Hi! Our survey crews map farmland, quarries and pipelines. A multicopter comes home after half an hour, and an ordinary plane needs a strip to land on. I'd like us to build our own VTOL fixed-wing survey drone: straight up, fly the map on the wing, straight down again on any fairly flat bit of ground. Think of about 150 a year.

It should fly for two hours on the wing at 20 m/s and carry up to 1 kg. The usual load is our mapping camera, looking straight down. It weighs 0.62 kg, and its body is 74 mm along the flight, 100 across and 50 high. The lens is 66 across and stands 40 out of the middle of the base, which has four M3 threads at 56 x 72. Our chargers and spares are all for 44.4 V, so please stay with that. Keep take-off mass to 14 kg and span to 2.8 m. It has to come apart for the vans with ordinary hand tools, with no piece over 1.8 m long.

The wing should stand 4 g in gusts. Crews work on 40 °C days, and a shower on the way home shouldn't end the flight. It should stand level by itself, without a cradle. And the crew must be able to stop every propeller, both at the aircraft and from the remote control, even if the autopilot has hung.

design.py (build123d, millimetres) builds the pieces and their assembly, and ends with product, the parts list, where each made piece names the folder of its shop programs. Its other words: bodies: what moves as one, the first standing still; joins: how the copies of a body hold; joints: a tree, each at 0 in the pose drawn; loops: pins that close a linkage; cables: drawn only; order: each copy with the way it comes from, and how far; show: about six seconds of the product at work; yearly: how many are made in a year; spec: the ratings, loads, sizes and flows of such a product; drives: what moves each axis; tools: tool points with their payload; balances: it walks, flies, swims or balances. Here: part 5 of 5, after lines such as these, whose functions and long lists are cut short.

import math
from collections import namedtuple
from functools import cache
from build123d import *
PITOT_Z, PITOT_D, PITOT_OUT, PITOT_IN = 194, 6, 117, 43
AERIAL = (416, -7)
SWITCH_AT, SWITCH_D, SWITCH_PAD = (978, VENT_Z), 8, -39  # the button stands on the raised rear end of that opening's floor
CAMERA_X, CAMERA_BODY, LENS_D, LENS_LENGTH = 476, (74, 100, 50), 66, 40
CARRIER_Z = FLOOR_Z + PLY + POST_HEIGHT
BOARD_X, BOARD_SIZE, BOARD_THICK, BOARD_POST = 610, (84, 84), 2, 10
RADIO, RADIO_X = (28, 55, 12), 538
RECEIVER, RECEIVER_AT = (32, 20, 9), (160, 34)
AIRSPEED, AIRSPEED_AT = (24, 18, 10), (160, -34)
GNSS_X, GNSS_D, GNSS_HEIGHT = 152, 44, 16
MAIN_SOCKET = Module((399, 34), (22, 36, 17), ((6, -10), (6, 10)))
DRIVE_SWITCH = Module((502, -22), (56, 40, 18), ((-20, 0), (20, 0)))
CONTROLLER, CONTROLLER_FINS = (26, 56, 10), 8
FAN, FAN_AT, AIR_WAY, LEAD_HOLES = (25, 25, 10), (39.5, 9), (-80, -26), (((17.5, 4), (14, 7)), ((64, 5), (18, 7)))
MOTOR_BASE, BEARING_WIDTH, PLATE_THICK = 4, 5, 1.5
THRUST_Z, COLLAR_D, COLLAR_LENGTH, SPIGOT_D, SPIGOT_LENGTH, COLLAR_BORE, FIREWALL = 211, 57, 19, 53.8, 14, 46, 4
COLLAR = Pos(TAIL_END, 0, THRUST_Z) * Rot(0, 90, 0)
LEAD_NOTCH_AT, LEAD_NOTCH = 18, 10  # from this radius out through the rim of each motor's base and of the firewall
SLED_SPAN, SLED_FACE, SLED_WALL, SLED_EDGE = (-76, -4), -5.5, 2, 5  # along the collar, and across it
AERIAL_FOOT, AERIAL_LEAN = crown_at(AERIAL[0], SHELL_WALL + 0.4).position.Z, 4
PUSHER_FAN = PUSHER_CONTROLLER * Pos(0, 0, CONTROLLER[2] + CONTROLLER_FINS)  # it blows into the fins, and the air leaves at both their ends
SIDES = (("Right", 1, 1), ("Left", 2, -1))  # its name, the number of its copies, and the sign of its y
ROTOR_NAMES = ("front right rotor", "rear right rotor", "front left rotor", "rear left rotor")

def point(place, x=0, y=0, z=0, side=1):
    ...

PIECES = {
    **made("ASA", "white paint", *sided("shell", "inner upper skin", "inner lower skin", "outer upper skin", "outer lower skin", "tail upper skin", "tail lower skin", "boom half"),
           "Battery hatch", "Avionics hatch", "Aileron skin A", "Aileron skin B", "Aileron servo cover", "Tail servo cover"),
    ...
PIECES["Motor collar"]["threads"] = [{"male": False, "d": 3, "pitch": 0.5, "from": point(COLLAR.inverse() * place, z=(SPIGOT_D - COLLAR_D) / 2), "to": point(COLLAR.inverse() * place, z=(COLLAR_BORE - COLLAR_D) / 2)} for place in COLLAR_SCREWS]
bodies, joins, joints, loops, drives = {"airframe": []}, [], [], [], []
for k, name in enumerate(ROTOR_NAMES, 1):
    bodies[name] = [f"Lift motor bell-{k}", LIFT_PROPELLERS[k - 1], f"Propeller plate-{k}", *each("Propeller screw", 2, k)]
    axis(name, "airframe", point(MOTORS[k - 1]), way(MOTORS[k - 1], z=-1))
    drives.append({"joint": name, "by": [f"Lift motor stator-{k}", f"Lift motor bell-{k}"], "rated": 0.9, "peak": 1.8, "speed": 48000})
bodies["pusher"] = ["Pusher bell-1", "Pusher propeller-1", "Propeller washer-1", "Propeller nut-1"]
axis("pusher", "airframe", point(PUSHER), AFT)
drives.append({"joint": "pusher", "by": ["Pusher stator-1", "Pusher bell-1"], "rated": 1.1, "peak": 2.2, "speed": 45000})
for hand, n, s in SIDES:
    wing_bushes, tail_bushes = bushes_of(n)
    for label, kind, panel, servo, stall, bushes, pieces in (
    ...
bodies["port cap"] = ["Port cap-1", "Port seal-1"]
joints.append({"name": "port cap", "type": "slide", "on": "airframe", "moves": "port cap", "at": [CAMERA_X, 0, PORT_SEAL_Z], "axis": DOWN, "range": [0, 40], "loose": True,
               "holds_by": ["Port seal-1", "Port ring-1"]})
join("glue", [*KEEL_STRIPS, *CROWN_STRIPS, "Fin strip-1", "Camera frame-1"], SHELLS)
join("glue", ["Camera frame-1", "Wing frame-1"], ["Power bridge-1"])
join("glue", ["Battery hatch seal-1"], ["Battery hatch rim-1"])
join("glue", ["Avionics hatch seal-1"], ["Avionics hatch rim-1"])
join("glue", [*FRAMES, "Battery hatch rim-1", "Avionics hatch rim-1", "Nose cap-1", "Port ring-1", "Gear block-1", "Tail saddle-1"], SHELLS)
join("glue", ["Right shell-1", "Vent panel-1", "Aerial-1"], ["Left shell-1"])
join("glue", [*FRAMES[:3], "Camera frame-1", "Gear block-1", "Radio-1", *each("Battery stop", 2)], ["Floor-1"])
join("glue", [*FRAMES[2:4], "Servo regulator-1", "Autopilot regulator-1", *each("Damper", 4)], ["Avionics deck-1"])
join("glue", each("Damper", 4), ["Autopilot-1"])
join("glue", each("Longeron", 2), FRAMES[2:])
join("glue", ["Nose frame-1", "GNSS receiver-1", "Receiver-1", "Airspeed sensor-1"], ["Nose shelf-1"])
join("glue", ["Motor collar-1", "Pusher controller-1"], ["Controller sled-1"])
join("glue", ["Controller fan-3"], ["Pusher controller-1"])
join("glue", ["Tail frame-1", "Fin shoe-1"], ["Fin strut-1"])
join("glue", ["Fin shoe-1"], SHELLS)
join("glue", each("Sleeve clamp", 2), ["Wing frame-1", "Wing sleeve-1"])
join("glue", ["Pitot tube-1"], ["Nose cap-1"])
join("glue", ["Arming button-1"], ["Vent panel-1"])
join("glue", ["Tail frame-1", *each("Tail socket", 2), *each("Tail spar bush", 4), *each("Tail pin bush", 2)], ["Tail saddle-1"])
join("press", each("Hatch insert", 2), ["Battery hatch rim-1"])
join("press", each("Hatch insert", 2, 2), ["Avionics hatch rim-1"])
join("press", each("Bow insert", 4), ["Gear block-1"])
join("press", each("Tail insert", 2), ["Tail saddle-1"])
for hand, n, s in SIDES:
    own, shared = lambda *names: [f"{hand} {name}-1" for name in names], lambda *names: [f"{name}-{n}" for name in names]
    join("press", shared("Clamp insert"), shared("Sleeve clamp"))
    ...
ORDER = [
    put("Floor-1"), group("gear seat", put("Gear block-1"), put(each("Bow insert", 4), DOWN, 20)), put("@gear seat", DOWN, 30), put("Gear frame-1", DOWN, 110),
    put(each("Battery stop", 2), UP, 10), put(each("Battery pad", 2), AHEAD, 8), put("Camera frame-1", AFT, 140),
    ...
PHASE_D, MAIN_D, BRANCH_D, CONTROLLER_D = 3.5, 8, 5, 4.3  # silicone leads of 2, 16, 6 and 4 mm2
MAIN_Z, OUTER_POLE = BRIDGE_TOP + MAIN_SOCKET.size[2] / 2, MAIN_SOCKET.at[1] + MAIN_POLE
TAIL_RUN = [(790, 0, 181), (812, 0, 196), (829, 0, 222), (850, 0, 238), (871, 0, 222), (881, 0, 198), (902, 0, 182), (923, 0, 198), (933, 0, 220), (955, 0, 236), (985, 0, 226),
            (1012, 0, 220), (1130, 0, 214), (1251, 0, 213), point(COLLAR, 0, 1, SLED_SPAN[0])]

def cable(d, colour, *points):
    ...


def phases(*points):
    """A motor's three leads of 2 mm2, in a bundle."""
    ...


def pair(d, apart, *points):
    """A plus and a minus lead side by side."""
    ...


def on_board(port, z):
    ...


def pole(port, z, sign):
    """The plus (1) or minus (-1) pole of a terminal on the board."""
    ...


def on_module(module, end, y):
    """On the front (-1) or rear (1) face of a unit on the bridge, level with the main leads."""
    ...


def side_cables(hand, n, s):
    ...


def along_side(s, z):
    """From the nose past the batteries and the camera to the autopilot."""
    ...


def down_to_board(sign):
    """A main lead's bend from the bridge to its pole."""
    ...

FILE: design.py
# Rails; the plugs on the leads' ends are drawn only at the batteries, the board and the field joints
#   44.4 V: two 6S packs in series, 200 A, on 200 A plugs and 16 mm2 leads; the 200 A fuse in their link opens only on a short ahead of the branch fuses.
#   44.4 V to the drives: through the 200 A drive switch and the board's shunt, which reads to 220 A.
#     8 to 11 A in cruise, 42 A in hover, 87 A in transition, and 185 A with all five motors at their peak.
#     Each wing, 70 A peak: 80 A fuse, XT90 plug, 6 mm2 leads, 100 A wing connector.    Pusher, 45 A peak: 60 A fuse, 6 mm2 leads, XT90 plug at the sled.
#   44.4 V to the regulators: from the drive switch's unswitched output, or by a diode from the drives' bus, through a 3 A fuse each; it stays on after a stop or a blown drive fuse.
#   7.4 V: servo regulator, 8 A, to the autopilot's servo rail and the camera.    5 V: autopilot regulator, 5 A, to the autopilot, its sensors, the radios and the wings' fans.
# Loads
#   Lift motors: 13 A in the windings in hover and 34 A at full throttle on charged packs; together they lift twice the weight. A 60 A controller each
#     on the wing's bay cover, on 4 mm2 leads from the wing connector; three leads to the 40 A boom connector, and three from there through saddle and arm.
#   Pusher: a 60 A controller on the collar's sled; three leads through the notches of firewall and motor base, and two cores from its 5 V socket to its fan.
#   Aileron and tail servos: autopilot outputs, three cores each, through the wing, outer wing and tail connectors. The wings' fans: two cores each, through the wing connector.
#   GNSS, airspeed sensor, receiver, radio, camera and the board's current and voltage sense: a multicore lead each to the autopilot.
#   Arming button: closes the drive switch's stop loop; released, it cuts all five drives. So does the remote control's stop switch, by a lead from the receiver
#     that bypasses the autopilot. The button starts nothing: the motors turn only once the pilot has stepped back and armed them by radio.
#   Stop buttons: two cores each, through the outer wing and wing connectors to the drive switch. A press opens it until the arming button is released and
#     pressed again; a cut or shorted lead keeps it from closing, but doesn't open it.
CABLES = [
    *side_cables(*SIDES[0]), *side_cables(*SIDES[1]),
    cable(MAIN_D, "red", on_module(MAIN_SOCKET, 1, -OUTER_POLE), (450, -OUTER_POLE, MAIN_Z), on_module(DRIVE_SWITCH, -1, -36)),
    cable(MAIN_D, "red", on_module(DRIVE_SWITCH, 1, -16), *down_to_board(1)),
    cable(MAIN_D, "black", on_module(MAIN_SOCKET, 1, OUTER_POLE), (458, OUTER_POLE, MAIN_Z), (510, 18, MAIN_Z), *down_to_board(-1)),
    *pair(2, (0, -1.2, 0), on_module(DRIVE_SWITCH, 1, -30), (565, -29, 271), (625, -25, 252), on_board("avionics feed", 20), on_board("avionics feed", BOARD_THICK)),
    *(cable(BRANCH_D, colour, pole("pusher", 0, sign), pole("pusher", -16, sign), *(Vector(p) + (0, 4 * sign, 0) for p in ((662, 0, 181), (749, 0, 178), *TAIL_RUN))) for colour, sign in (("red", 1), ("black", -1))),
    *phases(*(point(COLLAR, *p) for p in ((-7, 1, SLED_SPAN[0] + CONTROLLER[1]), (-7.2, 1, -12), (-9.3, 0.7, -3), (-15.5, 0.2, 6.5), (-LEAD_NOTCH_AT, 0, COLLAR_LENGTH - FIREWALL),
                                         (-LEAD_NOTCH_AT - 1, 0, COLLAR_LENGTH + MOTOR_BASE + 2)))),
    cable(LEAD_NOTCH - 1.4, "white", *(point(COLLAR, -LEAD_NOTCH_AT - 0.3, 0, COLLAR_LENGTH + z) for z in (-FIREWALL - 2, MOTOR_BASE))),  # a sleeve round them in the notches
    *pair(1.2, (0, 0, 0.6), *(point(PUSHER_FAN, 8, -y, z) for y, z in ((FAN[1] / 2, 3), (26, 3), (31.5, 1), (34, -4), (32, -9), (CONTROLLER[1] / 2, -11)))),
    cable(1.6, "white", (739, 0, 219), (752, 0, 219), (772, 0, 206), (792, 0, 192), *TAIL_RUN[1:]),
    cable(2, "grey", (SWITCH_AT[0], SWITCH_PAD + 12, SWITCH_AT[1]), (977, -21, 216), (973, -15, 220), (962, -13, 225), (900, -20, 228), (750, -26, 240), (640, -33, 257), (565, -35, 271),
          on_module(DRIVE_SWITCH, 1, -36)),
    cable(2, "grey", (RECEIVER_AT[0] + 6, 44, 221), *along_side(1, -3)[:5], (448, 77, 230), (462, 68, 262), (466, 50, 283), (467, 28, 282), (466, 4, 275), on_module(DRIVE_SWITCH, -1, -8)),
    cable(2, "grey", on_board("sense", BOARD_THICK), on_board("sense", 14), (587, 15, 242), (620, 6, 240), (650, 0, 230), (661, 0, 220), (669, 0, 218)),
    cable(2.5, "grey", (RECEIVER_AT[0] - 2, 44, 221), *along_side(1, 0)), cable(2.5, "grey", (GNSS_X, GNSS_D / 2, 228), (155, 40, 230), *along_side(1, 3)),
    cable(2.5, "grey", (AIRSPEED_AT[0] - 2, -43, 221), *along_side(-1, 0)),
    *(cable(3, "clear", (PITOT_IN, y, PITOT_Z), (60, y, PITOT_Z + 1), (95, y - 14, 209), (122, y - 31, 221), (135, y + AIRSPEED_AT[1], 222), (148, y + AIRSPEED_AT[1], 222)) for y in (-1.6, 1.6)),
    cable(3, "grey", (CAMERA_X + CAMERA_BODY[0] / 2, 40, 203), (524, 44, 203), (542, 62, 205), *along_side(1, -4)[5:]),
    cable(2.5, "grey", (RADIO_X + RADIO[0] / 2, -20, 163), (557, -24, 167), (572, -44, 176), (606, -60, 194), (632, -58, 218), *along_side(-1, 3)[7:]),
    cable(2.5, "black", (*AERIAL, AERIAL_FOOT - 5), (418, -12, 298), (432, -48, 286), (443, -68, 258), (452, -72, 212), (500, -68, 178), (528, -44, 163), (RADIO_X - 4, -RADIO[1] / 2, 161))]

product = {
    "name": "VTOL fixed-wing survey drone",
    "yearly": 150,
    "pieces": PIECES,
    "bodies": bodies,
    "joins": joins,
    "joints": joints,
    "loops": loops,
    "drives": drives,
    "tools": [{"on": "Camera carrier-1", "at": [CAMERA_X, 0, CARRIER_Z], "payload_kg": 1}],  # the camera that is drawn is 0.62 kg of it
    "balances": True,
    "cables": CABLES,
    "order": ORDER,
    "show": [{"move": {"port cap": 40}, "seconds": 0.4},
             {"move": {"right aileron": 20, "left aileron": -20, "right ruddervator": 25, "left ruddervator": 25}, "seconds": 0.8},
             {"move": {"right aileron": -20, "left aileron": 20, "right ruddervator": -25, "left ruddervator": -25}, "seconds": 1},
             {"move": {**dict(zip(ROTOR_NAMES, (1440, -1440, -1440, 1440))), "right aileron": 0, "left aileron": 0, "right ruddervator": 0, "left ruddervator": 0}, "seconds": 1.6, "steady": True},
             {"move": {**dict(zip(ROTOR_NAMES, (2520, -2520, -2520, 2520))), "pusher": 1080}, "seconds": 1.2, "steady": True},
             {"move": {"pusher": 2520, "right aileron": 10, "left aileron": -10, "right ruddervator": -12, "left ruddervator": 12}, "seconds": 1.4, "steady": True}],
    "spec": {"grams": 11000,
             "volts": 44.4, "run_hours": 2}}
